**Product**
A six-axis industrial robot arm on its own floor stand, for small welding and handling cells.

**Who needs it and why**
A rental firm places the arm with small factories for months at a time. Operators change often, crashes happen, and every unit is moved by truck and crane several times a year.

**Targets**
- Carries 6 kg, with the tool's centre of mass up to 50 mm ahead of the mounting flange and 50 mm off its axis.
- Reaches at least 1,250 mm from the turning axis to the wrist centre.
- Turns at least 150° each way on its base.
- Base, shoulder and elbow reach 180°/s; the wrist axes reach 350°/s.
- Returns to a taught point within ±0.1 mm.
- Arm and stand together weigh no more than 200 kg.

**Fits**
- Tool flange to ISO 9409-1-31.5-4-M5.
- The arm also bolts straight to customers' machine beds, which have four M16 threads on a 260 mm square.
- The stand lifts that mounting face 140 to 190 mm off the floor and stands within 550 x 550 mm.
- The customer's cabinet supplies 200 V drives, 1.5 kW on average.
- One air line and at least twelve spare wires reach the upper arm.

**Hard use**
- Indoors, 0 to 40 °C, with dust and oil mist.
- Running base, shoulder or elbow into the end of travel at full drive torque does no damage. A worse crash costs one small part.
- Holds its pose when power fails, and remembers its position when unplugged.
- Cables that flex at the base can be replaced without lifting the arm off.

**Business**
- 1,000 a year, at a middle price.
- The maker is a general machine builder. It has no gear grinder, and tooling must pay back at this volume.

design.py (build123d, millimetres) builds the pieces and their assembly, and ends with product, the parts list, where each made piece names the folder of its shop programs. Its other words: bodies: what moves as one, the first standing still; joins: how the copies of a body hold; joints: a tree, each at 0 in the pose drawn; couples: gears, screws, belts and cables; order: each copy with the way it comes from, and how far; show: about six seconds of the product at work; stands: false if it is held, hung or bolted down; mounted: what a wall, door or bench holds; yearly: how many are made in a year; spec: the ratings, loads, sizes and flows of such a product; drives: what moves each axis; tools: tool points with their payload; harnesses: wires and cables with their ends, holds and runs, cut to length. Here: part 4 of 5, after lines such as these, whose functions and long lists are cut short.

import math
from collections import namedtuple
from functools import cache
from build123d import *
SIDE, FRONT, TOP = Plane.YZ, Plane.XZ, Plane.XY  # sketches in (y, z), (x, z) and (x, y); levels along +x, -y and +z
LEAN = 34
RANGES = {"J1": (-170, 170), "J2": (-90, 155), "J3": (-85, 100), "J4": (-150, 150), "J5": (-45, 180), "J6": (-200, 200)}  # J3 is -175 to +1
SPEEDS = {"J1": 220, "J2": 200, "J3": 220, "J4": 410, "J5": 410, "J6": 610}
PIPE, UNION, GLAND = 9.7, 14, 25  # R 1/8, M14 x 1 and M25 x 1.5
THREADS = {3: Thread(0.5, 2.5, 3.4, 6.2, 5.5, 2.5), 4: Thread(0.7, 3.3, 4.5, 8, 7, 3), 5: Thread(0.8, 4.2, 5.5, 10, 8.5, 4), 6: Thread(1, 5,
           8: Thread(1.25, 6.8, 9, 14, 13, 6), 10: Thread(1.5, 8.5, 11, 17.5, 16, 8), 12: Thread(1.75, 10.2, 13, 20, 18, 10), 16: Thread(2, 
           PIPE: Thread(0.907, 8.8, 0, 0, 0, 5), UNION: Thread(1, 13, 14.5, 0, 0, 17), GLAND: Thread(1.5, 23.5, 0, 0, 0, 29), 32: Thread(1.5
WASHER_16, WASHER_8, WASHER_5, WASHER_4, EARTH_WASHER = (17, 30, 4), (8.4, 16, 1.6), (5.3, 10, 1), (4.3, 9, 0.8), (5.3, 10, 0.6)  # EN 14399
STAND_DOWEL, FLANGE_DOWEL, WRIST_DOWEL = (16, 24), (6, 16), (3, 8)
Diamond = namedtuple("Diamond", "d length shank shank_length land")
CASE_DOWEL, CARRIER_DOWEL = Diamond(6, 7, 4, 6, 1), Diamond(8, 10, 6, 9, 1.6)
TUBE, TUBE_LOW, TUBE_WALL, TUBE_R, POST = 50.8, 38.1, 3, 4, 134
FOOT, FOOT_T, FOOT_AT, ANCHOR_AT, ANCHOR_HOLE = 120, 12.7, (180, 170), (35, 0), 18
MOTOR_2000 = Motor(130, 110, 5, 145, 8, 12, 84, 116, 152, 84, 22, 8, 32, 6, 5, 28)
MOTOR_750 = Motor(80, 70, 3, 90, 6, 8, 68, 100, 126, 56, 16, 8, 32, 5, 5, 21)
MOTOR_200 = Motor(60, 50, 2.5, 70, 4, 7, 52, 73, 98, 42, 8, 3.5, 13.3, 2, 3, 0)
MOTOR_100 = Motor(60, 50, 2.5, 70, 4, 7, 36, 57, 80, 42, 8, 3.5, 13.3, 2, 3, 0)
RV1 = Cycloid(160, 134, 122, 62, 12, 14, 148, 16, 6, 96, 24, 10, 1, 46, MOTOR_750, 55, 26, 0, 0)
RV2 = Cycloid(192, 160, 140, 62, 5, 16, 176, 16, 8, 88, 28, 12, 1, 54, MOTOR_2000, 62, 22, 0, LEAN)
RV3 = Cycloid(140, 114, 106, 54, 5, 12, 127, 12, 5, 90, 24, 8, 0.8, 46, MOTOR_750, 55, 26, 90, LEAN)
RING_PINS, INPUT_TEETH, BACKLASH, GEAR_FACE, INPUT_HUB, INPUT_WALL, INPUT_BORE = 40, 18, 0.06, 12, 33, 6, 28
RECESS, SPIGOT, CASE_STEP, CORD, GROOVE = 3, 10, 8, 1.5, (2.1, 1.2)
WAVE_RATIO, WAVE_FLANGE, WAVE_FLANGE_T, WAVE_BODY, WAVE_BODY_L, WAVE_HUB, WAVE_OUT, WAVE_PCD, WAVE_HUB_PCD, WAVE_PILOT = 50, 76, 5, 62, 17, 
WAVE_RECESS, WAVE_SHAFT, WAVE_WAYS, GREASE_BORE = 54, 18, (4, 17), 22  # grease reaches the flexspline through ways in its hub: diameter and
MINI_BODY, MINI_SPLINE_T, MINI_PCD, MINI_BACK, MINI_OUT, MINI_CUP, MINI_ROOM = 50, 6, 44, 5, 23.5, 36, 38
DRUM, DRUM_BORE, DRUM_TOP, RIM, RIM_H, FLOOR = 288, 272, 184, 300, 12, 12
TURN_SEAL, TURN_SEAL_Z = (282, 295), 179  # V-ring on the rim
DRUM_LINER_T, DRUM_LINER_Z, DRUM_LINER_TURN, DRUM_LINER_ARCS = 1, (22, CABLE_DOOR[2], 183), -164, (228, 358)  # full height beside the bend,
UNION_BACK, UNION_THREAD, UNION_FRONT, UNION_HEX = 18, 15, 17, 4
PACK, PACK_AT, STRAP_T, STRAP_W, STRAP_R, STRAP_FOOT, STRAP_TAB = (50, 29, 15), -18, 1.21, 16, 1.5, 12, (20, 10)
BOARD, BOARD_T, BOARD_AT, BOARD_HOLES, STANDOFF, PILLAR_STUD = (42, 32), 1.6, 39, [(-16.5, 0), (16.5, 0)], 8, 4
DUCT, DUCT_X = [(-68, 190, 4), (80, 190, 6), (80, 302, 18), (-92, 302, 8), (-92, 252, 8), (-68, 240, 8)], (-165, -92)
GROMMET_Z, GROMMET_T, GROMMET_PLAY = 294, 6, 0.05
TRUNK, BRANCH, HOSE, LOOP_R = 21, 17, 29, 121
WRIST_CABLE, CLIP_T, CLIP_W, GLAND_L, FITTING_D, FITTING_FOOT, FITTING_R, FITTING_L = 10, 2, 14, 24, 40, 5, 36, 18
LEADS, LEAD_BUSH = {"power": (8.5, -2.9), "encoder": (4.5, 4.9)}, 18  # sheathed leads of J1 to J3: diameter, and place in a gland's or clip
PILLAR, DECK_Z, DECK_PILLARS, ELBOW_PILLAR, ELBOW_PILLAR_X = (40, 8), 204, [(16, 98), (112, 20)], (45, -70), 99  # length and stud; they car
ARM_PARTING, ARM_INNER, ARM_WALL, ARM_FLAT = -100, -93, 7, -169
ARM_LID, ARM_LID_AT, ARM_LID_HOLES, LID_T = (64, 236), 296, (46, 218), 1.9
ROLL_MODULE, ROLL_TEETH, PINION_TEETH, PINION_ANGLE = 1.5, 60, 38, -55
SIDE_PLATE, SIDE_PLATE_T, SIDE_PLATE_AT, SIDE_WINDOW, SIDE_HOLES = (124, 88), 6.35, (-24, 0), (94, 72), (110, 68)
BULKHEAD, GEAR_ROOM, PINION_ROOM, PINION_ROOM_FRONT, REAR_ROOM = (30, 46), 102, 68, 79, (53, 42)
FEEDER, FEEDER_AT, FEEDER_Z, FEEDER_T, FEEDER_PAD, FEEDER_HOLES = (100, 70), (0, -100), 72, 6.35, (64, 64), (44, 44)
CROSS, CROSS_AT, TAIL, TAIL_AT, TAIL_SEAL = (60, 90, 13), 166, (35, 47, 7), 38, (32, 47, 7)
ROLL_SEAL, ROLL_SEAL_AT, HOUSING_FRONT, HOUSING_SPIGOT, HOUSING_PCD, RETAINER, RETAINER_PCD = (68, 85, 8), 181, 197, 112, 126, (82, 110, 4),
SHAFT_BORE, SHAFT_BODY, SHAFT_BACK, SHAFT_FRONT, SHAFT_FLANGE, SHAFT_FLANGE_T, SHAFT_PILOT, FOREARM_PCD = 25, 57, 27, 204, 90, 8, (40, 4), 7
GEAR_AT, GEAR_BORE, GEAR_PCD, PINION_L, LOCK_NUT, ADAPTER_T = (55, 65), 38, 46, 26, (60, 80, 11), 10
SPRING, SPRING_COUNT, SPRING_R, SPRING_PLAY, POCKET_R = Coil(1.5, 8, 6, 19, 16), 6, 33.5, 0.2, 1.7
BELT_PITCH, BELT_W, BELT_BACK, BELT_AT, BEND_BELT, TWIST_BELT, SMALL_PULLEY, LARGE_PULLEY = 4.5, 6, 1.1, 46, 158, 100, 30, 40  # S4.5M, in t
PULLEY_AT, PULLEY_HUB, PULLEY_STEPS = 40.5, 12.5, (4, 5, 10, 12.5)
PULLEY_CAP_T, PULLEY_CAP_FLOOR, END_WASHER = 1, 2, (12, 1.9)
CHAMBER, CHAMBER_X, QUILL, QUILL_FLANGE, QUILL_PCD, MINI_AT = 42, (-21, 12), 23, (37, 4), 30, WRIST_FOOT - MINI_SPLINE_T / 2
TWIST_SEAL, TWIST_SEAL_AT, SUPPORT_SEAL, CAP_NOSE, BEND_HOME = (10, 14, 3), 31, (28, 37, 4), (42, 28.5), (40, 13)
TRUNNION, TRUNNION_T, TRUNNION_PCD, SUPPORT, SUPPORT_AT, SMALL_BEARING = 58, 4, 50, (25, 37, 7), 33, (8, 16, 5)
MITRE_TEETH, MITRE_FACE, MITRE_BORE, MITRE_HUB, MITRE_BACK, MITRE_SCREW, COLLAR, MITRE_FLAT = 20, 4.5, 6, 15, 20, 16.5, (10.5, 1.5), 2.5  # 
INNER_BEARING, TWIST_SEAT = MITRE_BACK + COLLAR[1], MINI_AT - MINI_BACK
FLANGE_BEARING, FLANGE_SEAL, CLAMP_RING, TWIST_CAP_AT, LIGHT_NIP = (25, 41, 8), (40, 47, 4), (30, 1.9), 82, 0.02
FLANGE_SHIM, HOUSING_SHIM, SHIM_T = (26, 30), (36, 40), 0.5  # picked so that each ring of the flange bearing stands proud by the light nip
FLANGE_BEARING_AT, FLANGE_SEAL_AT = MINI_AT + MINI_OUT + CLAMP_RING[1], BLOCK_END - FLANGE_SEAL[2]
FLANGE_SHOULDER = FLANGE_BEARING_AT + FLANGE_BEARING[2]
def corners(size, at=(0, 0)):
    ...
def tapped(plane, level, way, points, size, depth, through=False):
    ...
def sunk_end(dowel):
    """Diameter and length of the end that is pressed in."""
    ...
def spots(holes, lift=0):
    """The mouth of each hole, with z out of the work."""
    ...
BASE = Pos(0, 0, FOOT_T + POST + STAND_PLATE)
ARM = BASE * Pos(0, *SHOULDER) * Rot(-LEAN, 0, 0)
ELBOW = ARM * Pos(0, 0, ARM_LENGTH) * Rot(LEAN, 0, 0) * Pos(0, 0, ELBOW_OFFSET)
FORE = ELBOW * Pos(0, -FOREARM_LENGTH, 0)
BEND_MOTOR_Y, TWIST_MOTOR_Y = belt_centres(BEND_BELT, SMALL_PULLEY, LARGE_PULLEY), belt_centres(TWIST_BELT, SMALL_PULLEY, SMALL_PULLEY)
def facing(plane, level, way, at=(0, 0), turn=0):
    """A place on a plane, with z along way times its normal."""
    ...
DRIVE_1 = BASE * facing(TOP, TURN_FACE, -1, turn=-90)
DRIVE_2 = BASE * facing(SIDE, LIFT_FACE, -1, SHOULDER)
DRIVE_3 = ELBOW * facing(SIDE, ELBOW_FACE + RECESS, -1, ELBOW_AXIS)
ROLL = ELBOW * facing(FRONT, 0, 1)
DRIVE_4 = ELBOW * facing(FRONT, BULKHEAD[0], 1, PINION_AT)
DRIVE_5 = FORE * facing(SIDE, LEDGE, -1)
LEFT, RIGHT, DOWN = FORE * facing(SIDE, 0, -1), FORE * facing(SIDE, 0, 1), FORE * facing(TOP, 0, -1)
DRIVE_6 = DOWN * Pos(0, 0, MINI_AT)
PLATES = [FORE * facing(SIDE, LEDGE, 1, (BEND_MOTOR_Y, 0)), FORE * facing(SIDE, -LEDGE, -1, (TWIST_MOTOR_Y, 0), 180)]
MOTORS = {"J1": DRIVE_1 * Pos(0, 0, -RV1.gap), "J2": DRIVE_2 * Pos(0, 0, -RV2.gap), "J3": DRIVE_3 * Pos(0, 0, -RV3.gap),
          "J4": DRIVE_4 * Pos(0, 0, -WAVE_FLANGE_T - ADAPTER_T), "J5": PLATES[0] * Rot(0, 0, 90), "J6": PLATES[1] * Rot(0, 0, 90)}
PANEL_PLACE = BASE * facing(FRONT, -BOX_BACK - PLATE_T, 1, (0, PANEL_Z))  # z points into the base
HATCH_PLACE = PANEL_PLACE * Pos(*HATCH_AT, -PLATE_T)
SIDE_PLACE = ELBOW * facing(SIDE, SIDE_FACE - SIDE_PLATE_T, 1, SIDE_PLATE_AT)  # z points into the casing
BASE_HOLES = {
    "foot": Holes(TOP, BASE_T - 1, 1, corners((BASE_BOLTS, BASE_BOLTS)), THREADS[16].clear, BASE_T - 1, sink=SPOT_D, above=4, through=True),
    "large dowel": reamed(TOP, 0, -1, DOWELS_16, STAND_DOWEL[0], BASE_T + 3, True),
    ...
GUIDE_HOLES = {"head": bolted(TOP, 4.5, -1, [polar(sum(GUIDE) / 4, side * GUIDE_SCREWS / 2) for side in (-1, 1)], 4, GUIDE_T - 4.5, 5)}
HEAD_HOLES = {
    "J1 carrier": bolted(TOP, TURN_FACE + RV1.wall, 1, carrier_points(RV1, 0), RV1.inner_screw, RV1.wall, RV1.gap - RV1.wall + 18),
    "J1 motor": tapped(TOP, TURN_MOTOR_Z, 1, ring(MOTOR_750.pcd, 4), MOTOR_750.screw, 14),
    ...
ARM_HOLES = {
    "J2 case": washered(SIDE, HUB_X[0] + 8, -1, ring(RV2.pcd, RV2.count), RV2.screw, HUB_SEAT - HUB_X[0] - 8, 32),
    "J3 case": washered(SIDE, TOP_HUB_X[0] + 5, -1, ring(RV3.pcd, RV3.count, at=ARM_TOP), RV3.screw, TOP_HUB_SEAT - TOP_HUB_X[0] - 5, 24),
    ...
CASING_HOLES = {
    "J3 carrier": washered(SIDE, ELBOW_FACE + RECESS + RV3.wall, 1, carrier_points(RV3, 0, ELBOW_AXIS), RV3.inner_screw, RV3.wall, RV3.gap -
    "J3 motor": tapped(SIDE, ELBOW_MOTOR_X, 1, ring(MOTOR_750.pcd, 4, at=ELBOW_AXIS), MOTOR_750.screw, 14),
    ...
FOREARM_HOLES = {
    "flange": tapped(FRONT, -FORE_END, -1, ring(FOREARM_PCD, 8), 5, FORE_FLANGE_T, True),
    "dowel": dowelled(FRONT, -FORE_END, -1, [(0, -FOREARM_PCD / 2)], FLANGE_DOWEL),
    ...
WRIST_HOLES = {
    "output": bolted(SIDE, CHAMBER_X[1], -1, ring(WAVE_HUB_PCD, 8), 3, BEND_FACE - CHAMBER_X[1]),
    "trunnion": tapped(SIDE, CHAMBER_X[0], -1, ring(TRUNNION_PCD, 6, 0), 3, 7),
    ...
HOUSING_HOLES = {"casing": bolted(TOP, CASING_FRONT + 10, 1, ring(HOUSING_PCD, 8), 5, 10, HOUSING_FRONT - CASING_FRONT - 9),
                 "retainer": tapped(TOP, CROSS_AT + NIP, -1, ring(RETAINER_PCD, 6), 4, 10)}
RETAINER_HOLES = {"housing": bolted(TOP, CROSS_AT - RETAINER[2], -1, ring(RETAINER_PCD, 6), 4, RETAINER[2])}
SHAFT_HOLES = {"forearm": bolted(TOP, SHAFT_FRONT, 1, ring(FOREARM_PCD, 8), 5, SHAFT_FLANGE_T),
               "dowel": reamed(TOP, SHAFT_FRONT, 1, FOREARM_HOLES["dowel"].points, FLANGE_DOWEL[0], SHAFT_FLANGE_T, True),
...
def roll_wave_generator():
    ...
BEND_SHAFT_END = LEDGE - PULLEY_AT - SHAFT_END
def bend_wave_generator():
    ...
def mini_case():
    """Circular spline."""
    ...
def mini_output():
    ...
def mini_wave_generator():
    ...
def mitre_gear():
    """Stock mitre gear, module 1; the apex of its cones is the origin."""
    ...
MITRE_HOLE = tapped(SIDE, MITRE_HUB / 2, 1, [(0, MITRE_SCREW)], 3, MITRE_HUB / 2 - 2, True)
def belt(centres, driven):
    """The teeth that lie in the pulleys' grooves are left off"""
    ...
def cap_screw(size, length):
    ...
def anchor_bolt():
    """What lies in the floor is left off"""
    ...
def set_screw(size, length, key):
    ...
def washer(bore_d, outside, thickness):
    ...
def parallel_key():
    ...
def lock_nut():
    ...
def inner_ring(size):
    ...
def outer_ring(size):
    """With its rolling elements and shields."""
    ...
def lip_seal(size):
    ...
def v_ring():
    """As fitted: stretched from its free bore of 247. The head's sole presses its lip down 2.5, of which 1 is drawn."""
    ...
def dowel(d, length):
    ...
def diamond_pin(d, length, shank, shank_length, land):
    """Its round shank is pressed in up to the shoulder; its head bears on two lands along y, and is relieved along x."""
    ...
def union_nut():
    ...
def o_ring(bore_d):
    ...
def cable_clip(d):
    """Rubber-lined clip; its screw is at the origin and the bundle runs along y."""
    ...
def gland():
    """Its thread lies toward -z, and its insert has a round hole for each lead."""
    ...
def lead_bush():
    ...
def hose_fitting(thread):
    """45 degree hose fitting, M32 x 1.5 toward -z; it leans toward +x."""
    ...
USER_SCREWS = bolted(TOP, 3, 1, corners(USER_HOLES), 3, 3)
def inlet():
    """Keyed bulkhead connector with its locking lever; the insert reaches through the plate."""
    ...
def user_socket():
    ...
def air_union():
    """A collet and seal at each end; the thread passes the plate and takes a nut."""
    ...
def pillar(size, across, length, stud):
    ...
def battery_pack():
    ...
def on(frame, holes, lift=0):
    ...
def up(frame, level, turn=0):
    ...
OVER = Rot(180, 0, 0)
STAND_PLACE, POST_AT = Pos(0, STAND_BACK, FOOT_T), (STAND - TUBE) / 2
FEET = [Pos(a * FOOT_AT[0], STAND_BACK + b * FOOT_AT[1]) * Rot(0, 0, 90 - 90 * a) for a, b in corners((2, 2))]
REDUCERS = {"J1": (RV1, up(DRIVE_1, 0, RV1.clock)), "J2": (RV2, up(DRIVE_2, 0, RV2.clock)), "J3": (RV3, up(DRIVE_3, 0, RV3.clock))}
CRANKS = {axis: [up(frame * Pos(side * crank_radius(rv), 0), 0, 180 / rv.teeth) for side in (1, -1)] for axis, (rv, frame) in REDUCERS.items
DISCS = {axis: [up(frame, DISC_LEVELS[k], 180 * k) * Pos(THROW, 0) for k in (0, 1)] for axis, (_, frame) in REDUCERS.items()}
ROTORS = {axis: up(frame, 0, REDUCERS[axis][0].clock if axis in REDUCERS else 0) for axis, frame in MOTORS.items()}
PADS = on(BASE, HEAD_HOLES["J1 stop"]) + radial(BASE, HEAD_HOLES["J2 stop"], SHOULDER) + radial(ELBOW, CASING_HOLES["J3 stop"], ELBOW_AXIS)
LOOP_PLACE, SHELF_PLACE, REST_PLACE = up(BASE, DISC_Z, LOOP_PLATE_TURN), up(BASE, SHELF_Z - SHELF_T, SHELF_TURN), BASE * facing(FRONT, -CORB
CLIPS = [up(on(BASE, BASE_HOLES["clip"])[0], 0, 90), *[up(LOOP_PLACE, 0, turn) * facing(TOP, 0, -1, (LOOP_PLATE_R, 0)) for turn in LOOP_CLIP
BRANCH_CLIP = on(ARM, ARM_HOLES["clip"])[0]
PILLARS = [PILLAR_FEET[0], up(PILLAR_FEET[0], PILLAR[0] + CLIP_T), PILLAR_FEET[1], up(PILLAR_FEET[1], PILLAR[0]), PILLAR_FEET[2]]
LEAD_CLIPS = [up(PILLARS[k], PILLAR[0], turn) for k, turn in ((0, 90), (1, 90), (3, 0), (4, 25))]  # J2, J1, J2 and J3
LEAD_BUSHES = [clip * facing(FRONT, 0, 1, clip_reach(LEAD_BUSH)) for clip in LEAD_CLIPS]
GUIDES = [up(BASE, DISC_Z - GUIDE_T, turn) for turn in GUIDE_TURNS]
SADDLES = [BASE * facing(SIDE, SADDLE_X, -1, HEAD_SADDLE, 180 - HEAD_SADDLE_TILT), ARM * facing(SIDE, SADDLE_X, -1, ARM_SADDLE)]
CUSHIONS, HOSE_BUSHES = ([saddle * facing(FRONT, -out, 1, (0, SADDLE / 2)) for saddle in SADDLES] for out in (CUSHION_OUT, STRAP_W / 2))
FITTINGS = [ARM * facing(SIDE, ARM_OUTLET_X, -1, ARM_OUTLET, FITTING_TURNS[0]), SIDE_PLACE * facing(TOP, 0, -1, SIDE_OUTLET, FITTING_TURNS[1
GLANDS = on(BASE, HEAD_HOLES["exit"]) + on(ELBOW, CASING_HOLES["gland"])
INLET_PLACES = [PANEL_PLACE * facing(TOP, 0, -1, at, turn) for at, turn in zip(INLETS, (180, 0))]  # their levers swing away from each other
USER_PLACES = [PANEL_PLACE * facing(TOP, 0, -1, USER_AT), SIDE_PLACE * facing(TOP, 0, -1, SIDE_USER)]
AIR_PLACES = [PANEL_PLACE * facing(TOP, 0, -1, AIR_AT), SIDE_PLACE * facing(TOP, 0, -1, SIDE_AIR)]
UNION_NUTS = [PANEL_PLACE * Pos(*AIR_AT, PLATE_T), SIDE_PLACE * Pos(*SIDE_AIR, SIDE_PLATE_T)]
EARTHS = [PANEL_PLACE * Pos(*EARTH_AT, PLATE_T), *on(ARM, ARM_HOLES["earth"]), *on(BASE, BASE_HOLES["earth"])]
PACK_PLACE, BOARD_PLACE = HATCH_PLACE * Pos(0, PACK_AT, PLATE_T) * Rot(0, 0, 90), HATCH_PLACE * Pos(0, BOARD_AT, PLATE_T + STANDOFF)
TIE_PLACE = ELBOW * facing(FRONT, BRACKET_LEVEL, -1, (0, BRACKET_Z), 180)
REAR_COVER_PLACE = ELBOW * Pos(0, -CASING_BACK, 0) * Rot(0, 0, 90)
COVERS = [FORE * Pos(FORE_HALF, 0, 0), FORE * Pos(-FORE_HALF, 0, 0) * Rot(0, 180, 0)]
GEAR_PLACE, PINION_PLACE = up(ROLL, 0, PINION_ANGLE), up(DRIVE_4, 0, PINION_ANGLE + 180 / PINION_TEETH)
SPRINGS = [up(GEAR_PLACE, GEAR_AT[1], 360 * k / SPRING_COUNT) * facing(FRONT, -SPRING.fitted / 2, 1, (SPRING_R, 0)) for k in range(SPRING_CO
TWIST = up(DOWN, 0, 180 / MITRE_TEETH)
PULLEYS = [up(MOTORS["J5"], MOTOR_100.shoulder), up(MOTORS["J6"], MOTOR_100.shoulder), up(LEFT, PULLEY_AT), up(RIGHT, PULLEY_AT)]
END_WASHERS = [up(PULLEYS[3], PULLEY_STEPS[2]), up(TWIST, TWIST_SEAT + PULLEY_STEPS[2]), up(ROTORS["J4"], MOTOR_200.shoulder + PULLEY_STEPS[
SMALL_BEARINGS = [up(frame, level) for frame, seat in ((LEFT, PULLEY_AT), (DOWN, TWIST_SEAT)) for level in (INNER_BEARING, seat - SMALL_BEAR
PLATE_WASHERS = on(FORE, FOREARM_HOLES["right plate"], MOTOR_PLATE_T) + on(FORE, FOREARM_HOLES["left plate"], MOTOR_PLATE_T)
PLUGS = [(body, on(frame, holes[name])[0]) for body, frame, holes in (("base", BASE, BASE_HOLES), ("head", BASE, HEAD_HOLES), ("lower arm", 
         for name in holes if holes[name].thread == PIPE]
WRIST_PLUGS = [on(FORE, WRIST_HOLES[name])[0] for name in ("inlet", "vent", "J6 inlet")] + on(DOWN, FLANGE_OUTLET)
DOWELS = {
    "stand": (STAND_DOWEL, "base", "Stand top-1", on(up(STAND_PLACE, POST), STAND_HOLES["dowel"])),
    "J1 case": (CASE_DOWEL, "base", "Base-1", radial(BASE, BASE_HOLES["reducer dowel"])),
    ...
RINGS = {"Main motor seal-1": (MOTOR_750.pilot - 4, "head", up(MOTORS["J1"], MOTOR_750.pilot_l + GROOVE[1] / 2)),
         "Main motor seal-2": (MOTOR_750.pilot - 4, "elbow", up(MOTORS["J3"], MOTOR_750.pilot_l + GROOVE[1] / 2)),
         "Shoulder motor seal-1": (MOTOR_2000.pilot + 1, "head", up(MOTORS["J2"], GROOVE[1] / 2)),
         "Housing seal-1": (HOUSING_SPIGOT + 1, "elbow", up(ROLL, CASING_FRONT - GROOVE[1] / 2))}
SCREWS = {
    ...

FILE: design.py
    "battery": (3, 5, "base", on(HATCH_PLACE, HATCH_TAPS["strap"], STRAP_T)),
    "board": (3, 6, "base", on(HATCH_PLACE, HATCH_TAPS["board"], STANDOFF + BOARD_T)),
    "loop clips": (6, 8, "head", on(LOOP_PLACE, LOOP_PLATE_TAPS["clips"], CLIP_T)),
    "loop plate": (6, 16, "head", on(BASE, HEAD_HOLES["loop plate"])),
    "head leads": (6, 10, "head", [up(clip, CLIP_T) for clip in LEAD_CLIPS[1:3]]),
    "guides": (4, 20, "head", [spot for place in GUIDES for spot in on(place, GUIDE_HOLES["head"])]),
    "J1 carrier": (10, 40, "head", on(BASE, HEAD_HOLES["J1 carrier"])),
    "J1 motor": (6, 20, "head", on(MOTORS["J1"], motor_holes(MOTOR_750))),
    "J2 carrier": (12, 40, "head", on(BASE, HEAD_HOLES["J2 carrier"])),
    "J2 motor": (8, 25, "head", on(MOTORS["J2"], motor_holes(MOTOR_2000))),
    "head saddle": (5, 10, "head", on(BASE, HEAD_HOLES["saddle"], STRAP_T)),
    "head cover": (4, 8, "head", on(BASE, HEAD_HOLES["lid"], LID_T)),
    "J1 input": (5, 45, "J1 rotor", [up(ROTORS["J1"], input_gear_end(RV1))]),
    "J2 input": (5, 55, "J2 rotor", [up(ROTORS["J2"], input_gear_end(RV2))]),
    "J3 input": (5, 45, "J3 rotor", [up(ROTORS["J3"], input_gear_end(RV3))]),
    "J2 case": (8, 60, "lower arm", on(ARM, ARM_HOLES["J2 case"], WASHER_8[2])),
    "J3 case": (5, 55, "lower arm", on(ARM, ARM_HOLES["J3 case"], WASHER_5[2])),
    "arm saddle": (5, 10, "lower arm", on(ARM, ARM_HOLES["saddle"], STRAP_T)),
    "arm clip": (6, 12, "lower arm", [up(BRANCH_CLIP, CLIP_T)]),
    "arm earth": (5, 8, "lower arm", [up(EARTHS[1], EARTH_WASHER[2])]),
    "arm cover": (4, 8, "lower arm", on(ARM, ARM_HOLES["lid"], LID_T)),
    "J3 carrier": (8, 40, "elbow", on(ELBOW, CASING_HOLES["J3 carrier"], WASHER_8[2])),
    "J3 motor": (6, 20, "elbow", on(MOTORS["J3"], motor_holes(MOTOR_750))),
    "housing": (5, 20, "elbow", on(ROLL, HOUSING_HOLES["casing"])),
    "retainer": (4, 12, "elbow", on(ROLL, RETAINER_HOLES["housing"])),
    "J4 reducer": (3, 20, "elbow", on(MOTORS["J4"], ADAPTER_HOLES["reducer"])),
    "J4 motor": (4, 16, "elbow", on(MOTORS["J4"], motor_holes(MOTOR_200))),
    "tie bracket": (4, 8, "elbow", on(TIE_PLACE, TIE_HOLES)),
    "side plate": (4, 12, "elbow", on(ELBOW, CASING_HOLES["side plate"], SIDE_PLATE_T)),
    "elbow socket": (3, 8, "elbow", on(USER_PLACES[1], USER_SCREWS)),
    "rear cover": (4, 16, "elbow", on(REAR_COVER_PLACE, REAR_COVER_HOLES["casing"])),
    "feeder": (6, 16, "elbow", on(ELBOW, CASING_HOLES["feeder"], FEEDER_T)),
    "elbow leads": (6, 10, "elbow", [up(LEAD_CLIPS[3], CLIP_T)]),
    "pinion": (3, 20, "J4 pinion", on(PINION_PLACE, PINION_HOLES["output"])),
    "gear": (4, 20, "forearm", on(ROLL, SHAFT_HOLES["gear"], GEAR_AT[1] - GEAR_AT[0])),
    "forearm": (5, 20, "forearm", on(FORE, FOREARM_HOLES["flange"], SHAFT_FLANGE_T)),
    "J5 reducer": (3, 10, "forearm", on(DRIVE_5, WAVE_HOLES["case"])),
    "cap": (3, 10, "forearm", on(LEFT, CAP_HOLES["forearm"])),
    "J5 motor": (4, 12, "forearm", on(MOTORS["J5"], motor_holes(MOTOR_100))),
    "J6 motor": (4, 12, "forearm", on(MOTORS["J6"], motor_holes(MOTOR_100))),
    "J5 plate": (4, 12, "forearm", [up(place, WASHER_4[2]) for place in PLATE_WASHERS[:3]]),
    "J6 plate": (4, 12, "forearm", [up(place, WASHER_4[2]) for place in PLATE_WASHERS[3:]]),
    "right cover": (4, 12, "forearm", on(COVERS[0], COVER_HOLES["forearm"])),
    "left cover": (4, 12, "forearm", on(COVERS[1], COVER_HOLES["forearm"])),
    "J5 output": (3, 10, "wrist", on(FORE, WRIST_HOLES["output"])),
    "trunnion": (3, 10, "wrist", on(LEFT, TRUNNION_HOLES["wrist"])),
    "quill": (3, 10, "wrist", on(DOWN, QUILL_HOLES["wrist"])),
    "J6 reducer": (3, 12, "wrist", on(DRIVE_6, MINI_HOLES["case"])),
    "block": (4, 45, "wrist", on(DOWN, TWIST_CAP_HOLES["wrist"])),
    "flange": (4, 12, "flange", on(DRIVE_6, MINI_HOLES["output"])),
    **{f"{body} end": (3, 8, body, [up(place, PULLEY_STEPS[2] + PULLEY_CAP_FLOOR)]) for body, place in zip(("J5 rotor", "J6 rotor", "J6 input"), PULLEYS)},
    **{f"{body} end": (3, 8, body, [up(place, END_WASHER[1])]) for body, place in zip(("J5 wave", "J6 wave", "J4 rotor"), END_WASHERS)},
}


def copies(piece, places):
    return [place * piece for place in places]


def screws(size, length):
    return copies(cap_screw(size, length), [place for group in SCREWS.values() if group[:2] == (size, length) for place in group[3]])


def dowels(size, kind=dowel):
    return copies(kind(*size), [up(place, -sunk_end(size)[1]) for group in DOWELS.values() if group[0] == size for place in group[3]])


def rails(piece, level):
    return [up(STAND_PLACE, level, 90 * k) * Pos(0, -POST_AT) * SIDE.location * piece for k in range(4)]


def seal_ring(axis, which):
    rv, frame = REDUCERS[axis]
    return up(frame, (rv.start + rv.thick - GROOVE[1] / 2, GROOVE[1] / 2)[which]) * o_ring(seal_sizes(rv)[which])


def rings(name):
    return [place * o_ring(size) for copy, (size, _, place) in RINGS.items() if copy.startswith(name)]


if __name__ == "__main__":
    assembly = Compound(children=[
        *copies(make_stand_foot(), FEET),  # Stand foot
        *copies(anchor_bolt(), [foot * Pos(*ANCHOR_AT, FOOT_T) for foot in FEET]),  # Anchor bolt
        *copies(make_stand_post(), [STAND_PLACE * Pos(*at, POST / 2) for at in corners((2 * POST_AT, 2 * POST_AT))]),  # Stand post
        *rails(make_lower_rail(), TUBE / 2),  # Lower rail
        *rails(make_upper_rail(), POST - TUBE_LOW / 2),  # Upper rail
        up(STAND_PLACE, POST) * make_stand_top(),  # Stand top-1
        BASE * make_base(),  # Base-1
        up(BASE, FLOOR) * make_glide_sheet(),  # Glide sheet-1
        up(BASE, 0, DRUM_LINER_TURN) * make_drum_liner(),  # Drum liner-1
        SHELF_PLACE * make_loop_shelf(),  # Loop shelf-1
        REST_PLACE * make_loop_rest(),  # Loop rest-1
        BASE * make_stop_block(),  # Stop block-1
        up(BASE, TURN_SEAL_Z) * v_ring(),  # Turn seal-1
        PANEL_PLACE * make_connector_plate(),  # Connector plate-1
        HATCH_PLACE * make_battery_cover(),  # Battery cover-1
        BOARD_PLACE * make_battery_board(),  # Battery board-1
        PACK_PLACE * make_battery_strap(),  # Battery strap-1
        PACK_PLACE * battery_pack(),  # Battery pack-1
        *copies(pillar(3, 5.5, STANDOFF, PILLAR_STUD), on(HATCH_PLACE, HATCH_TAPS["board"])),  # Board pillar
        *copies(inlet(), INLET_PLACES),  # Base connector
        *copies(user_socket(), USER_PLACES),  # User socket
        *copies(air_union(), AIR_PLACES),  # Air union
        *copies(union_nut(), UNION_NUTS),  # Union nut
        BASE * make_head(),  # Head-1
        up(BASE, GROMMET_Z) * make_duct_grommet(),  # Duct grommet-1
        *copies(make_loop_guide(), GUIDES),  # Loop guide
        LOOP_PLACE * make_loop_plate(),  # Loop plate-1
        BASE * facing(SIDE, DUCT_X[0] - LID_T, 1) * make_head_cover(),  # Head cover-1
        REDUCERS["J1"][1] * cycloid_case(RV1),  # J1 reducer case-1
        REDUCERS["J1"][1] * cycloid_carrier(RV1),  # J1 reducer carrier-1
        *copies(cycloid_crank(RV1), CRANKS["J1"]),  # J1 reducer crank
        *copies(cycloid_disc(RV1), DISCS["J1"]),  # J1 reducer disc
        seal_ring("J1", 0),  # J1 case seal-1
        seal_ring("J1", 1),  # J1 carrier seal-1
        ROTORS["J1"] * make_j1_input_gear(),  # J1 input gear-1
        REDUCERS["J2"][1] * cycloid_case(RV2),  # J2 reducer case-1
        REDUCERS["J2"][1] * cycloid_carrier(RV2),  # J2 reducer carrier-1
        *copies(cycloid_crank(RV2), CRANKS["J2"]),  # J2 reducer crank
        *copies(cycloid_disc(RV2), DISCS["J2"]),  # J2 reducer disc
        seal_ring("J2", 0),  # J2 case seal-1
        seal_ring("J2", 1),  # J2 carrier seal-1
        ROTORS["J2"] * make_j2_input_gear(),  # J2 input gear-1
        REDUCERS["J3"][1] * cycloid_case(RV3),  # J3 reducer case-1
        REDUCERS["J3"][1] * cycloid_carrier(RV3),  # J3 reducer carrier-1
        *copies(cycloid_crank(RV3), CRANKS["J3"]),  # J3 reducer crank
        *copies(cycloid_disc(RV3), DISCS["J3"]),  # J3 reducer disc
        seal_ring("J3", 0),  # J3 case seal-1
        seal_ring("J3", 1),  # J3 carrier seal-1
        ROTORS["J3"] * make_j3_input_gear(),  # J3 input gear-1
        *copies(stator(MOTOR_750), [MOTORS["J1"], MOTORS["J3"]]),  # Main motor stator
        *copies(brake(MOTOR_750), [MOTORS["J1"], MOTORS["J3"]]),  # Main motor brake
        *copies(encoder(MOTOR_750), [MOTORS["J1"], MOTORS["J3"]]),  # Main motor encoder
        *copies(rotor(MOTOR_750), [ROTORS["J1"], ROTORS["J3"]]),  # Main motor rotor
        MOTORS["J2"] * stator(MOTOR_2000),  # Shoulder motor stator-1
        MOTORS["J2"] * brake(MOTOR_2000),  # Shoulder motor brake-1
        MOTORS["J2"] * encoder(MOTOR_2000),  # Shoulder motor encoder-1
        ROTORS["J2"] * rotor(MOTOR_2000),  # Shoulder motor rotor-1
        MOTORS["J4"] * stator(MOTOR_200),  # Roll motor stator-1
        MOTORS["J4"] * brake(MOTOR_200),  # Roll motor brake-1
        MOTORS["J4"] * encoder(MOTOR_200),  # Roll motor encoder-1
        ROTORS["J4"] * rotor(MOTOR_200),  # Roll motor rotor-1
        *copies(stator(MOTOR_100), [MOTORS["J5"], MOTORS["J6"]]),  # Wrist motor stator
        *copies(brake(MOTOR_100), [MOTORS["J5"], MOTORS["J6"]]),  # Wrist motor brake
        *copies(encoder(MOTOR_100), [MOTORS["J5"], MOTORS["J6"]]),  # Wrist motor encoder
        *copies(rotor(MOTOR_100), [ROTORS["J5"], ROTORS["J6"]]),  # Wrist motor rotor
        *rings("Main motor seal"),  # Main motor seal
        *rings("Shoulder motor seal"),  # Shoulder motor seal
        *rings("Housing seal"),  # Housing seal
        ARM * make_lower_arm(),  # Lower arm-1
        ARM * facing(SIDE, ARM_FLAT, -1, (0, ARM_LID_AT)) * make_arm_cover(),  # Arm cover-1
        ELBOW * make_elbow_casing(),  # Elbow casing-1
        REAR_COVER_PLACE * make_rear_cover(),  # Rear cover-1
        SIDE_PLACE * make_side_plate(),  # Side plate-1
        ELBOW * Pos(*FEEDER_AT, FEEDER_Z) * make_feeder_bracket(),  # Feeder bracket-1
        TIE_PLACE * make_tie_bracket(),  # Tie bracket-1
        MOTORS["J4"] * make_motor_adapter(),  # Motor adapter-1
        DRIVE_4 * wave_case(),  # J4 reducer case-1
        DRIVE_4 * wave_output(),  # J4 flexspline-1
        DRIVE_4 * roll_wave_generator(),  # J4 wave generator-1
        PINION_PLACE * make_roll_pinion(),  # Roll pinion-1
        GEAR_PLACE * make_roll_gear(),  # Roll gear-1
        GEAR_PLACE * make_scissor_gear(),  # Scissor gear-1
        *copies(make_scissor_spring(), SPRINGS),  # Scissor spring
        ROLL * make_roll_shaft(),  # Roll shaft-1
        ROLL * make_cable_liner(),  # Cable liner-1
        ROLL * make_roll_housing(),  # Roll housing-1
        ROLL * make_roll_retainer(),  # Roll retainer-1
        up(ROLL, CROSS_AT) * outer_ring(CROSS),  # Roll bearing outer-1
        up(ROLL, CROSS_AT) * inner_ring(CROSS),  # Roll bearing inner-1
        up(ROLL, NUT_AT) * lock_nut(),  # Lock nut-1
        up(ROLL, ROLL_SEAL_AT) * lip_seal(ROLL_SEAL),  # Roll seal-1
        up(ROLL, TAIL_AT) * outer_ring(TAIL),  # Tail bearing outer-1
        up(ROLL, TAIL_AT) * inner_ring(TAIL),  # Tail bearing inner-1
        up(ROLL, BULKHEAD[0] + TAIL_SEAL[2]) * OVER * lip_seal(TAIL_SEAL),  # Tail seal-1
        FORE * make_forearm(),  # Forearm-1
        *copies(make_forearm_cover(), COVERS),  # Forearm cover
        *copies(make_motor_plate(), PLATES),  # Motor plate
        *copies(make_small_pulley(), PULLEYS[:3]),  # Small pulley
        *copies(make_pulley_cap(), PULLEYS[:3]),  # Pulley cap
        PULLEYS[3] * make_large_pulley(),  # Large pulley-1
        up(RIGHT, BELT_AT) * belt(BEND_MOTOR_Y, LARGE_PULLEY),  # J5 belt-1
        up(LEFT, BELT_AT) * belt(TWIST_MOTOR_Y, SMALL_PULLEY),  # J6 belt-1
        DRIVE_5 * wave_case(WAVE_SHAFT + 0.1),  # J5 reducer case-1
        DRIVE_5 * wave_output(),  # J5 flexspline-1
        DRIVE_5 * bend_wave_generator(),  # J5 wave generator-1
        FORE * make_wrist_body(),  # Wrist body-1
        LEFT * make_wrist_trunnion(),  # Wrist trunnion-1
        LEFT * make_bearing_cap(),  # Bearing cap-1
        up(LEFT, SUPPORT_AT) * outer_ring(SUPPORT),  # Wrist bearing outer-1
        up(LEFT, SUPPORT_AT) * inner_ring(SUPPORT),  # Wrist bearing inner-1
        up(LEFT, CAP_NOSE[1]) * lip_seal(SUPPORT_SEAL),  # Wrist seal-1
        up(LEFT, TWIST_SEAL_AT) * lip_seal(TWIST_SEAL),  # Twist seal-1
        *copies(outer_ring(SMALL_BEARING), SMALL_BEARINGS),  # Shaft bearing outer
        *copies(inner_ring(SMALL_BEARING), SMALL_BEARINGS),  # Shaft bearing inner
        LEFT * make_short_spacer(),  # Short spacer-1
        TWIST * make_long_spacer(),  # Long spacer-1
        LEFT * make_twist_input_shaft(),  # Twist input shaft-1
        TWIST * make_twist_shaft(),  # Twist shaft-1
        *copies(parallel_key(), [up(LEFT, PULLEY_AT + SHAFT_END / 2), up(TWIST, TWIST_SEAT + SHAFT_END / 2)]),  # Key
        *copies(mitre_gear(), [LEFT, TWIST]),  # Mitre gear
        *copies(set_screw(3, 5, 1.5), [frame * facing(SIDE, MITRE_FLAT + 5, 1, (0, MITRE_SCREW)) for frame in (LEFT, TWIST)]),  # Set screw
        DOWN * make_twist_quill(),  # Twist quill-1
        DOWN * make_twist_housing(),  # Twist housing-1
        DOWN * make_twist_cap(),  # Twist cap-1

        up(DOWN, FLANGE_BEARING_AT) * outer_ring(FLANGE_BEARING),  # Flange bearing outer-1
        up(DOWN, FLANGE_BEARING_AT) * inner_ring(FLANGE_BEARING),  # Flange bearing inner-1
        up(DOWN, FLANGE_SHOULDER) * washer(*FLANGE_SHIM, SHIM_T),  # Flange shim-1
        up(DOWN, FLANGE_BEARING_AT - SHIM_T) * washer(*HOUSING_SHIM, SHIM_T),  # Housing shim-1
        up(DOWN, FLANGE_SEAL_AT) * lip_seal(FLANGE_SEAL),  # Flange seal-1
        up(DRIVE_6, MINI_OUT) * make_clamp_ring(),  # Clamp ring-1
        DRIVE_6 * mini_case(),  # J6 reducer case-1
        DRIVE_6 * mini_output(),  # J6 flexspline-1
        up(TWIST, MINI_AT) * mini_wave_generator(),  # J6 wave generator-1
        DOWN * make_tool_flange(),  # Tool flange-1
        *copies(make_stop_pin(), PADS),  # Stop pin
        PADS[0] * make_j1_stop_pad(),  # J1 stop pad-1
        PADS[1] * make_j2_stop_pad(),  # J2 stop pad-1
        PADS[2] * make_j3_stop_pad(),  # J3 stop pad-1
        *copies(cable_clip(TRUNK), CLIPS),  # Harness clip
        BRANCH_CLIP * cable_clip(BRANCH),  # Branch clip-1
        *copies(pillar(6, 10, *PILLAR), PILLARS),  # Lead pillar
        *copies(cable_clip(LEAD_BUSH), LEAD_CLIPS),  # Lead clip
        *copies(lead_bush(), LEAD_BUSHES),  # Lead bush
        *copies(make_hose_cushion(), CUSHIONS),  # Hose cushion
        *copies(make_hose_bush(), HOSE_BUSHES),  # Hose bush
        *copies(make_hose_saddle(), SADDLES),  # Hose saddle
        *copies(hose_fitting(10), FITTINGS),  # Hose fitting
        *copies(gland(), GLANDS[:2]),  # Head gland
        GLANDS[2] * gland(),  # Elbow gland-1
        *copies(set_screw(PIPE, 7, THREADS[PIPE].key), [place for _, place in PLUGS]),  # Grease plug
        *copies(set_screw(6, 6, 3), WRIST_PLUGS),  # Wrist plug
        *copies(washer(*WASHER_16), on(BASE, BASE_HOLES["foot"])),  # Washer M16
        *copies(washer(*WASHER_8), on(ARM, ARM_HOLES["J2 case"]) + on(ELBOW, CASING_HOLES["J3 carrier"])),  # Washer M8
        *copies(washer(*WASHER_5), on(ARM, ARM_HOLES["J3 case"])),  # Washer M5
        *copies(washer(*WASHER_4), PLATE_WASHERS),  # Washer M4
        *copies(washer(*EARTH_WASHER), EARTHS),  # Earth washer
        *dowels(STAND_DOWEL),  # Dowel 16x24
        *dowels(CARRIER_DOWEL, diamond_pin),  # Diamond pin 8x10
        *dowels(CASE_DOWEL, diamond_pin),  # Diamond pin 6x7
        *dowels(FLANGE_DOWEL),  # Dowel 6x16
        *dowels(WRIST_DOWEL),  # Dowel 3x8
        *copies(make_end_washer(), END_WASHERS),  # End washer
        *screws(3, 5),  # Screw M3x5
        *screws(3, 6),  # Screw M3x6
        *screws(3, 8),  # Screw M3x8
        *screws(3, 10),  # Screw M3x10
        *screws(3, 12),  # Screw M3x12
        *screws(3, 20),  # Screw M3x20
        *screws(4, 8),  # Screw M4x8
        *screws(4, 10),  # Screw M4x10
        *screws(4, 12),  # Screw M4x12
        *screws(4, 16),  # Screw M4x16
        *screws(4, 20),  # Screw M4x20
        *screws(4, 45),  # Screw M4x45
        *screws(5, 6),  # Screw M5x6
        *screws(5, 8),  # Screw M5x8
        *screws(5, 10),  # Screw M5x10
        *screws(5, 20),  # Screw M5x20
        *screws(5, 30),  # Screw M5x30
        *screws(5, 45),  # Screw M5x45
        *screws(5, 55),  # Screw M5x55
        *screws(6, 8),  # Screw M6x8
        *screws(6, 10),  # Screw M6x10
        *screws(6, 12),  # Screw M6x12
        *screws(6, 16),  # Screw M6x16
        *screws(6, 20),  # Screw M6x20
        *screws(6, 25),  # Screw M6x25
        *screws(8, 25),  # Screw M8x25
        *screws(8, 40),  # Screw M8x40
        *screws(8, 60),  # Screw M8x60
        *screws(10, 25),  # Screw M10x25
        *screws(10, 40),  # Screw M10x40
        *screws(12, 40),  # Screw M12x40
        *screws(16, 40),  # Screw M16x40
    ])


# ---------------------------------------------------------------- pieces and bodies
def at(frame, x=0, y=0, z=0):
    return [round(v, 3) for v in (frame * Pos(x, y, z)).position]


def way(frame, x=0, y=0, z=1):
    return [round(v, 6) for v in ((frame * Pos(x, y, z)).position - frame.position).normalized()]


def each(name, count):
    return [f"{name}-{k + 1}" for k in range(count)]


def first(*names):
    return [f"{name}-1" for name in names]


def screw_names(group):
    size, length, _, places = SCREWS[group]
    before = sum(len(SCREWS[g][3]) for g in list(SCREWS)[:list(SCREWS).index(group)] if SCREWS[g][:2] == (size, length))
    return each(f"Screw M{size}x{length}", before + len(places))[before:]


def dowel_name(size):
    return f"{'Diamond pin' if isinstance(size, Diamond) else 'Dowel'} {size[0]}x{size[1]}"


def dowel_names(group):
    size, _, _, places = DOWELS[group]
    before = sum(len(DOWELS[g][3]) for g in list(DOWELS)[:list(DOWELS).index(group)] if DOWELS[g][0] == size)
    return each(dowel_name(size), before + len(places))[before:]


def made(material, finish, *names):
    return {name: {"folder": name.lower().replace(" ", "_"), "material": material, "finish": finish} for name in names}


def female(*groups):
    return [{"male": False, "d": h.thread, "pitch": THREADS[h.thread].pitch, "from": at(spot), "to": at(spot, z=-h.thread_depth)} for h in groups for spot in spots(h) if h.thread]


def male(size, length):
    return [{"male": True, "d": size, "pitch": THREADS[size].pitch, "from": [0, 0, 0], "to": [0, 0, -length]}]


def bought(name, material, finish, grams, threads=()):
    return {"bought": name, "material": material, "finish": finish, "grams": grams, **({"threads": threads} if threads else {})}


def motor_pieces(name, m, rating, grams):
    unit = f"AC servo motor 200 V {rating}, robot type with short keyed shaft {m.shaft} x {m.reach}, oil seal, 24 V holding brake and absolute encoder"
    return {f"{name} stator": bought(unit, "steel", "black paint", round(0.52 * grams)), f"{name} brake": bought(unit, "steel", "black paint", round(0.22 * grams)),
            f"{name} encoder": bought(unit, "aluminium", "black plastic", round(0.05 * grams)),
            f"{name} rotor": bought(unit, "steel", "steel", round(0.21 * grams), female(end_hole(m.reach, 1, m.end_screw)))}


def cycloid_ratio(rv):
    return round(RING_PINS * rv.teeth / INPUT_TEETH, 1)


def cycloid_pieces(axis, torque, grams):
    rv = REDUCERS[axis][0]
    unit = f"two-stage cycloidal reducer {torque} N m, ratio {cycloid_ratio(rv)}, with main bearings and oil seal"
    return {f"{axis} reducer case": bought(unit, "steel", "blackened steel", round(0.34 * grams), female(case_holes(rv))),
            f"{axis} reducer carrier": bought(unit, "steel", "blackened steel", round(0.44 * grams), female(carrier_holes(rv))),
            f"{axis} reducer crank": bought(unit, "steel", "steel", round(0.03 * grams)),
            f"{axis} reducer disc": bought(unit, "steel", "steel", round(0.08 * grams)),
            **{f"{axis} {where} seal": {"bought": f"ORING {size}x{CORD}"} for where, size in zip(("case", "carrier"), seal_sizes(rv))}}


def wave_pieces(axis, unit, grams, holes, generator=(), shares=(0.52, 0.33, 0.15)):
    case, cup, cam = (round(share * grams) for share in shares)
    return {f"{axis} reducer case": bought(unit, "steel", "blackened steel", case, female(holes["case"])),
            f"{axis} flexspline": bought(unit, "steel", "steel", cup, female(holes["output"])),
            f"{axis} wave generator": bought(unit, "steel", "steel", cam, generator)}


def motor_body(name, k=1):
    return [f"{name} {part}-{k}" for part in ("stator", "brake", "encoder")]


BLUE, CREAM = "#1f4fb8 paint", "#e4dfc8 paint"
WAVE_UNIT = f"strain wave reducer size 17, ratio {WAVE_RATIO}, with sealed crossed roller bearing"
AXIS_MOTORS = {"J1": ("Main motor", 1), "J2": ("Shoulder motor", 1), "J3": ("Main motor", 2), "J4": ("Roll motor", 1), "J5": ("Wrist motor", 1), "J6": ("Wrist motor", 2)}
MOTOR_SIZES = dict(zip(AXIS_MOTORS, (MOTOR_750, MOTOR_2000, MOTOR_750, MOTOR_200, MOTOR_100, MOTOR_100)))


def motor_part(axis, part):
    return "{} {part}-{}".format(*AXIS_MOTORS[axis], part=part)


PIECES = {
    **made("mild steel S235", CREAM, "Stand foot", "Stand post", "Lower rail", "Upper rail", "Stand top"),
    **made("cast iron", BLUE, "Base", "Head"),
    **made("aluminium A356", BLUE, "Lower arm", "Elbow casing", "Rear cover", "Forearm", "Forearm cover", "Wrist body"),
    **made("mild steel S235", BLUE, "Connector plate", "Battery cover", "Head cover", "Arm cover", "Feeder bracket"),
    **made("aluminium 6061-T6", BLUE, "Side plate", "Roll housing", "Twist housing", "Twist cap"),
    **made("steel DC01", "zinc steel", "Battery strap", "Hose saddle", "Tie bracket"),
    **made("mild steel S235", "zinc steel", "Motor plate", "End washer", "Loop plate"),
    **made("case-hardening steel 16MnCr5", "steel", "J1 input gear", "J2 input gear", "J3 input gear", "Roll gear", "Scissor gear", "Roll pinion"),
    **made("alloy steel 42CrMo4", "steel", "Roll shaft", "Twist input shaft", "Twist shaft"),
    **made("alloy steel 42CrMo4", "blackened steel", "Stop pin", "Stop block"),
    **made("spring steel", "steel", "Scissor spring"),
    **made("acetal (POM)", "white plastic", "Glide sheet", "Loop guide", "Loop shelf", "Loop rest", "Cable liner", "J1 stop pad", "J2 stop pad", "J3 stop pad"),
    **made("PET", "white plastic", "Drum liner"),
    **made("rubber NBR", "black rubber", "Duct grommet", "Hose cushion", "Hose bush"),
    **made("steel C45", "blackened steel", "Roll retainer", "Wrist trunnion", "Twist quill", "Tool flange", "Clamp ring", "Long spacer"),
    **made("steel C45", "steel", "Short spacer"),
    **made("aluminium 6061-T6", "aluminium", "Motor adapter", "Bearing cap", "Small pulley", "Large pulley", "Pulley cap"),
    **made("FR4", "green", "Battery board"),
    **motor_pieces("Main motor", MOTOR_750, "750 W 2.39 N m at 3000 rpm (5000 at most)", 3100),
    **motor_pieces("Shoulder motor", MOTOR_2000, "2 kW 6.37 N m at 3000 rpm (5000 at most)", 8000),
    **motor_pieces("Roll motor", MOTOR_200, "200 W 0.64 N m at 3000 rpm (6000 at most)", 1200),
    **motor_pieces("Wrist motor", MOTOR_100, "100 W 0.32 N m at 3000 rpm (6000 at most)", 740),
    **cycloid_pieces("J1", 412, 6300), **cycloid_pieces("J2", 600, 8900), **cycloid_pieces("J3", 245, 3900),
    **wave_pieces("J4", f"{WAVE_UNIT} and keyed bore", 480, WAVE_HOLES), **wave_pieces("J5", f"{WAVE_UNIT} and input shaft", 500, WAVE_HOLES, female(end_hole(BEND_SHAFT_END, -1))),
    **wave_pieces("J6", f"strain wave reducer component set size 14, high-torque cup type, 7 N m, ratio {WAVE_RATIO}, with keyed bore", 90, MINI_HOLES, shares=(0.45, 0.19, 0.36)),
    **{f"Flange bearing {side}": bought("crossed roller bearing CRBH258, 25 x 41 x 8", "steel", "steel", grams) for side, grams in (("outer", 33), ("inner", 17))},
    "Flange shim": bought("precision shim ring 26 x 30 x 0.5, graded 0.4 to 0.7 in steps of 0.02", "steel", "steel", 0.7),
    "Housing shim": bought("precision shim ring 36 x 40 x 0.5, graded 0.4 to 0.7 in steps of 0.02", "steel", "steel", 0.9),
    **{f"Roll bearing {side}": bought("crossed roller bearing RB6013, 60 x 90 x 13", "steel", "steel", grams) for side, grams in (("outer", 200), ("inner", 100))},
    **{f"Tail bearing {side}": bought("ball bearing 6807, 35 x 47 x 7", "steel", "steel", grams) for side, grams in (("outer", 19), ("inner", 11))},
    **{f"{name} bearing {side}": {"bought": size} for name, size in (("Wrist", "BEARING 6805"), ("Shaft", "BEARING 688")) for side in ("outer", "inner")},
    "Lock nut": bought("lock nut M60 x 2, size KM12, with locking insert", "steel", "steel", 160, [{"male": False, "d": LOCK_NUT[0], "pitch": 2, "from": [0, 0, 0], "to": [0, 0, LOCK_NUT[2]]}]),
    "Roll seal": bought("shaft seal 68 x 85 x 8", "rubber NBR", "black rubber", 24),
    "Tail seal": bought("shaft seal 32 x 47 x 7", "rubber NBR", "black rubber", 9),
    "Wrist seal": bought("shaft seal G 28 x 37 x 4", "rubber NBR", "black rubber", 3),
    "Twist seal": bought("shaft seal G 10 x 14 x 3", "rubber NBR", "black rubber", 0.5),
    "Flange seal": bought("shaft seal G 40 x 47 x 4", "rubber NBR", "black rubber", 3),
    "Turn seal": bought("V-ring seal V-275 L", "rubber NBR", "black rubber", 45),
    "J5 belt": bought("toothed belt 60 S4.5M 711", "rubber", "black rubber", 10),
    "J6 belt": bought("toothed belt 60 S4.5M 450", "rubber", "black rubber", 7),
    "Mitre gear": bought("hardened mitre gear, module 1, 20 teeth", "steel", "blackened steel", 18, female(MITRE_HOLE._replace(thread_depth=(MITRE_HUB - MITRE_BORE) / 2))),
    "Key": bought("parallel key DIN 6885 A 2 x 2 x 8", "steel", "steel", 0.3),
    "Set screw": {"bought": "ISO4026 M3x5"},
    "Battery pack": bought("lithium battery pack 3.6 V 4.8 Ah with fuse and lead", "plastic", "white plastic", 40),
    "Board pillar": bought("hexagon spacer M3 x 8, male and female", "brass", "brass", 1.5, male(3, PILLAR_STUD) + female(tapped(TOP, STANDOFF, 1, [(0, 0)], 3, STANDOFF - 2))),
    "Base connector": bought("heavy-duty bulkhead connector size 16 B, 40 pins and earth, 500 V 16 A, with lever", "aluminium", "grey paint", 250),
    "User socket": bought("flange socket M23, 17 pins of 8 A for 1 mm2", "brass", "chrome", 55),
    "Air union": bought("bulkhead push-in union 6 mm to 6 mm, M14 x 1", "brass", "chrome", 26, male(UNION, UNION_THREAD)),
    "Union nut": bought("bulkhead nut M14 x 1", "brass", "chrome", 3, female(tapped(TOP, 0, -1, [(0, 0)], UNION, UNION_HEX, True))),
    "Harness clip": bought(f"rubber-lined cable clamp DIN 3016, {TRUNK} mm", "steel", "zinc steel", 14),
    "Branch clip": bought(f"rubber-lined cable clamp DIN 3016, {BRANCH} mm", "steel", "zinc steel", 12),
    "Lead clip": bought(f"rubber-lined cable clamp DIN 3016, {LEAD_BUSH} mm", "steel", "zinc steel", 12),
    "Lead bush": bought("slit two-hole gland insert M25, for cables of 8.5 and 4.5 mm", "rubber NBR", "black rubber", 3),
    "Lead pillar": bought(f"hexagon spacer M6 x {PILLAR[0]}, male and female", "steel", "zinc steel", 26, male(6, PILLAR[1]) + female(tapped(TOP, PILLAR[0], 1, [(0, 0)], 6, 12))),
    "Hose fitting": bought("45 degree hose fitting M32 x 1.5, with strain relief", "PA6", "black plastic", 38, male(32, 10)),
    **{f"{name} gland": bought("cable gland M25 x 1.5, IP68, with two-hole insert for cables of 8.5 and 4.5 mm", "PA6", "black plastic", 18, male(GLAND, 8)) for name in ("Head", "Elbow")},
    "Grease plug": bought("socket pipe plug DIN 906 R 1/8", "steel", "zinc steel", 3, male(PIPE, 7)),
    "Wrist plug": bought("socket sealing plug M6, pre-coated with sealing thread lock", "steel", "zinc steel", 1, male(6, 6)),
    "Anchor bolt": bought("floor anchor 16 x 100, hexagon head", "steel", "blackened steel", 60),  # the mass is that of the part above the floor
    "Washer M16": bought("hardened washer EN 14399-5 M16, 17 x 30 x 4", "steel", "zinc steel", 15),
    **{f"Washer M{size}": {"bought": f"ISO7089 M{size}"} for size in (4, 5, 8)},  # 300 HV
    "Earth washer": bought("serrated lock washer DIN 6798 A M5", "steel", "zinc steel", 0.3),
    **{dowel_name(size): {"bought": "ISO2338 {}x{}".format(*size)} for size in (STAND_DOWEL, FLANGE_DOWEL, WRIST_DOWEL)},
    **{dowel_name(pin): bought(f"diamond locating pin DIN 6321 C {pin.d} x {pin.length}, hardened and ground, shank {pin.shank} n6", "steel", "steel", grams)
       for pin, grams in ((CASE_DOWEL, 1.4), (CARRIER_DOWEL, 4.4))},
    **{copy[:-2]: {"bought": f"ORING {size}x{CORD}"} for copy, (size, _, _) in RINGS.items()},
    **{f"Screw M{size}x{length}": {"bought": f"ISO4762 M{size}x{length}"} for size, length, _, _ in SCREWS.values()},
}
PIECES["Roll shaft"]["threads"] = [{"male": True, "d": LOCK_NUT[0], "pitch": 2, "from": [0, 0, ROLL_THREAD[0]], "to": [0, 0, ROLL_THREAD[1]]}]

WASHERS = {"J2 case": each("Washer M8", RV2.count), "J3 case": each("Washer M5", RV3.count), "J3 carrier": each("Washer M8", RV2.count + 6)[RV2.count:]}
BODIES = {
    "base": first("Base"),
    "head": [*first("Head", "Head cover", "J1 reducer carrier", "J1 carrier seal", "J2 reducer carrier", "J2 carrier seal", "Hose saddle", "Hose cushion", "Hose bush", "Duct grommet", "Loop plate"),
             *each("Head gland", 2), *each("Lead pillar", 4), *each("Lead clip", 3), *each("Lead bush", 3), *each("Loop guide", 3), *each("Stop pin", 2), *first("J1 stop pad", "J2 stop pad"),
             "Harness clip-2", "Harness clip-3", *motor_body("Main motor"), *motor_body("Shoulder motor")],
    "lower arm": [*first("Lower arm", "Arm cover", "J2 reducer case", "J2 case seal", "J3 reducer case", "J3 case seal", "Hose fitting", "Branch clip"),
                  "Hose saddle-2", "Hose cushion-2", "Hose bush-2", "Earth washer-2", *WASHERS["J2 case"], *WASHERS["J3 case"]],
    "elbow": [*first("Elbow casing", "Rear cover", "Side plate", "Feeder bracket", "Tie bracket", "J3 reducer carrier", "J3 carrier seal", "Motor adapter", "J4 reducer case",
                     "Roll housing", "Roll retainer", "Roll bearing outer", "Roll seal", "Tail bearing outer", "Tail seal", "Elbow gland"),
              *WASHERS["J3 carrier"], "Stop pin-3", "J3 stop pad-1", "Hose fitting-2", "User socket-2", "Air union-2", "Union nut-2", "Lead pillar-5", "Lead clip-4", "Lead bush-4",
              *motor_body("Main motor", 2), *motor_body("Roll motor")],
    "forearm": [*first("Forearm", "Roll shaft", "Roll gear", "Roll bearing inner", "Tail bearing inner", "Lock nut", "J5 reducer case", "Bearing cap", "Wrist bearing outer", "J5 belt", "J6 belt"),
                *first("Scissor gear", "Cable liner", "Wrist seal"), *each("Scissor spring", SPRING_COUNT),
                *each("Forearm cover", 2), *each("Motor plate", 2), *each("Washer M4", 6), *motor_body("Wrist motor"), *motor_body("Wrist motor", 2)],
    "wrist": [*first("Wrist body", "J5 flexspline", "Wrist trunnion", "Wrist bearing inner", "Twist quill", "Twist housing", "Twist cap", "Twist seal", "J6 reducer case"),
              *first("Flange bearing outer", "Housing shim", "Flange seal"), *each("Shaft bearing outer", 4), *each("Wrist plug", 3)],
    "flange": [*first("Tool flange", "J6 flexspline", "Clamp ring", "Flange bearing inner", "Flange shim"), "Wrist plug-4"],
    **{f"{axis} rotor": [motor_part(axis, "rotor"), f"{axis} input gear-1"] for axis in REDUCERS},
    **{f"{axis} {part} {k}": [f"{axis} reducer {part}-{k}"] for axis in REDUCERS for part in ("crank", "disc") for k in (1, 2)},
    "J4 pinion": first("Roll pinion", "J4 flexspline"),
    "J4 rotor": [*first("Roll motor rotor", "J4 wave generator"), "End washer-3"],
    "J5 wave": first("J5 wave generator", "Large pulley", "End washer"),
    "J5 rotor": first("Wrist motor rotor", "Small pulley", "Pulley cap"),
    "J6 wave": [*first("Twist shaft", "Long spacer", "J6 wave generator"), "Mitre gear-2", "Set screw-2", "Key-2", "End washer-2", "Shaft bearing inner-3", "Shaft bearing inner-4"],
    "J6 input": [*first("Twist input shaft", "Short spacer", "Mitre gear", "Set screw", "Key"), "Small pulley-3", "Pulley cap-3", *each("Shaft bearing inner", 2)],
    "J6 rotor": ["Wrist motor rotor-2", "Small pulley-2", "Pulley cap-2"],
}
for group, (_, _, body, _) in SCREWS.items():
    BODIES[body] += screw_names(group)
for group, (_, body, _, _) in DOWELS.items():
    BODIES[body] += dowel_names(group)
for name, (body, _) in zip(each("Grease plug", len(PLUGS)), PLUGS):
    BODIES[body].append(name)
for name, (_, body, _) in RINGS.items():
    BODIES[body].append(name)

JOINS = [
    *[[f"Stand post-{k}", other, "weld"] for k in (1, 2, 3, 4) for other in (f"Stand foot-{k}", *[f"{rail} rail-{n}" for rail in ("Lower", "Upper") for n in (k, (k - 2) % 4 + 1)])],  # MAG
    *[[name, "Stand top-1", "weld"] for name in each("Upper rail", 4) + each("Stand post", 4)],
    # The lip seals are drawn without their oversize, and the 8 mm shafts without the few thousandths of k5
    *[[*first(*pair), "press"] for pair in (("Roll seal", "Roll housing"), ("Wrist seal", "Bearing cap"), ("Twist seal", "Wrist trunnion"), ("Flange seal", "Twist cap"), ("Turn seal", "Base"),
                                            ("Tail bearing inner", "Roll shaft"), ("Tail seal", "Elbow casing"), ("Wrist bearing outer", "Bearing cap"), ("Wrist bearing inner", "Wrist trunnion"))],
    *[[f"Shaft bearing outer-{k}", "Wrist trunnion-1" if k < 3 else "Twist quill-1", "press"] for k in (1, 2, 3, 4)],
    *[[f"Shaft bearing inner-{k}", "Twist input shaft-1" if k < 3 else "Twist shaft-1", "press"] for k in (1, 2, 3, 4)],
    *[[f"Stop pin-{k}", "Head-1" if k < 3 else "Elbow casing-1", "press"] for k in (1, 2, 3)],
    *[[f"J{k} stop pad-1", f"Stop pin-{k}", "press"] for k in (1, 2, 3)],  # so that the flats keep facing the lugs
    ["Duct grommet-1", "Head-1", "glue"], ["Drum liner-1", "Base-1", "glue"],
    *[[f"Hose {inner}-{k}", f"Hose {outer}-{k}", "clamp"] for k in (1, 2) for inner, outer in (("bush", "cushion"), ("cushion", "saddle"))],
    *[[*pair, "clamp"] for pair in zip(each("Lead bush", 4), each("Lead clip", 4))],
    *[[name, DOWELS[group][2], "press"] for group in DOWELS for name in dowel_names(group)],
]


# ---------------------------------------------------------------- joints and drives
def hinge(name, parent, frame, moves=None, sense=1, drawn=0):
    limits = {"range": [end - drawn for end in RANGES[name]]} if name in RANGES else {}
    return {"name": name, "type": "hinge", "on": parent, "moves": moves or name, "at": at(frame), "axis": way(frame, z=sense), **limits}


CARRIERS = {"J1": ("head", 1), "J2": ("head", -1), "J3": ("elbow", -1)}  # the body that carries the cranks, and their sense
JOINTS = [
    hinge("J1", "base", DRIVE_1, "head", -1), hinge("J2", "head", DRIVE_2, "lower arm", -1, -LEAN), hinge("J3", "lower arm", DRIVE_3, "elbow", 1, -LEAN),
    hinge("J4", "elbow", up(ROLL, CROSS_AT), "forearm"), hinge("J5", "forearm", LEFT, "wrist"), hinge("J6", "wrist", DRIVE_6, "flange"),
    *[hinge(f"{axis} crank {k + 1}", CARRIERS[axis][0], frame) for axis in REDUCERS for k, frame in enumerate(CRANKS[axis])],
    *[hinge(f"{axis} disc {k + 1}", f"{axis} crank 1", frame * Pos((1 - 2 * k) * crank_radius(rv), 0)) for axis, (rv, _) in REDUCERS.items() for k, frame in enumerate(DISCS[axis])],
    *[hinge(f"{axis} rotor", body, MOTORS[axis]) for axis, body in zip(MOTORS, ("head", "head", "elbow", "elbow", "forearm", "forearm"))],
    hinge("J4 pinion", "elbow", DRIVE_4), hinge("J5 wave", "forearm", DRIVE_5), hinge("J6 wave", "wrist", up(DOWN, INNER_BEARING)), hinge("J6 input", "wrist", up(LEFT, INNER_BEARING)),
]
COUPLES = [
    *[{"follows": f"{axis} disc {k}", "drive": axis, "ratio": -CARRIERS[axis][1] * RING_PINS, "between": [f"{axis} reducer disc-{k}", f"{axis} reducer case-1"], "unit": True} for axis in REDUCERS for k in (1, 2)],
    *[{"follows": f"{axis} crank {k}", "drive": f"{axis} disc {k}", "ratio": -1, "between": [f"{axis} reducer crank-{k}", f"{axis} reducer disc-{k}"], "unit": True} for axis in REDUCERS for k in (1, 2)],
    *[{"follows": f"{axis} rotor", "drive": f"{axis} crank 1", "ratio": -rv.teeth / INPUT_TEETH, "between": first(f"{axis} input gear", f"{axis} reducer crank")} for axis, (rv, _) in REDUCERS.items()],
    {"follows": "J4 pinion", "drive": "J4", "ratio": -ROLL_TEETH / PINION_TEETH, "between": first("Roll pinion", "Roll gear")},
    *[{"follows": follows, "drive": drive, "ratio": -WAVE_RATIO, "between": first(f"{drive[:2]} wave generator", f"{drive[:2]} flexspline"), "unit": True}
      for follows, drive in (("J4 rotor", "J4 pinion"), ("J5 wave", "J5"), ("J6 wave", "J6"))],
    {"follows": "J5 rotor", "drive": "J5 wave", "between": first("Small pulley", "Large pulley"), "belt": "J5 belt-1"},
    {"follows": "J6 input", "drive": "J6 wave", "ratio": -1, "between": each("Mitre gear", 2)},
    {"follows": "J6 rotor", "drive": "J6 input", "between": ["Small pulley-2", "Small pulley-3"], "belt": "J6 belt-1"},
]
NAMED = {joint["name"]: joint for joint in JOINTS}
for couple in COUPLES[:2 * len(REDUCERS)]:  # a disc rides on both cranks and turns on them as far as its axis lets it; it is hinged on the first
    NAMED[couple["follows"]]["range"] = sorted(couple["ratio"] * limit for limit in NAMED[couple["drive"]]["range"])
# N m at the joint, rated and peak: the lesser of the reducer's rating and of motor x ratio x efficiency (0.8 cycloidal, 0.7 strain wave).
# The rated torque holds to 3000 rpm; at the top speeds the motors make 3750 (J1, J3), 4000 (J2), 5400 (J4), 4560 (J5) and 5080 rpm (J6).
TORQUES = {"J1": (190, 570), "J2": (590, 1500), "J3": (190, 570), "J4": (17, 36), "J5": (11, 23), "J6": (7, 23)}
DRIVES = [{"joint": axis, "by": [motor_part(axis, "stator"), motor_part(axis, "rotor")], "rated": rated, "peak": peak, "speed": SPEEDS[axis], "brake": True,
           **({"with": "J5"} if axis == "J6" else {})} for axis, (rated, peak) in TORQUES.items()]


# ---------------------------------------------------------------- order of assembly
def put(names, frame=None, travel=0):
    """A step; the copies come from along the frame's z, or from the other side if travel is negative."""
    names = [n if "-" in n or "@" in n else f"{n}-1" for n in ([names] if isinstance(names, str) else names)]
    return {"put": names, **({"from": way(frame, z=travel), "travel": abs(travel)} if frame else {})}


def drive(group):
    return put(screw_names(group), SCREWS[group][3][0], SCREWS[group][1] + 40)
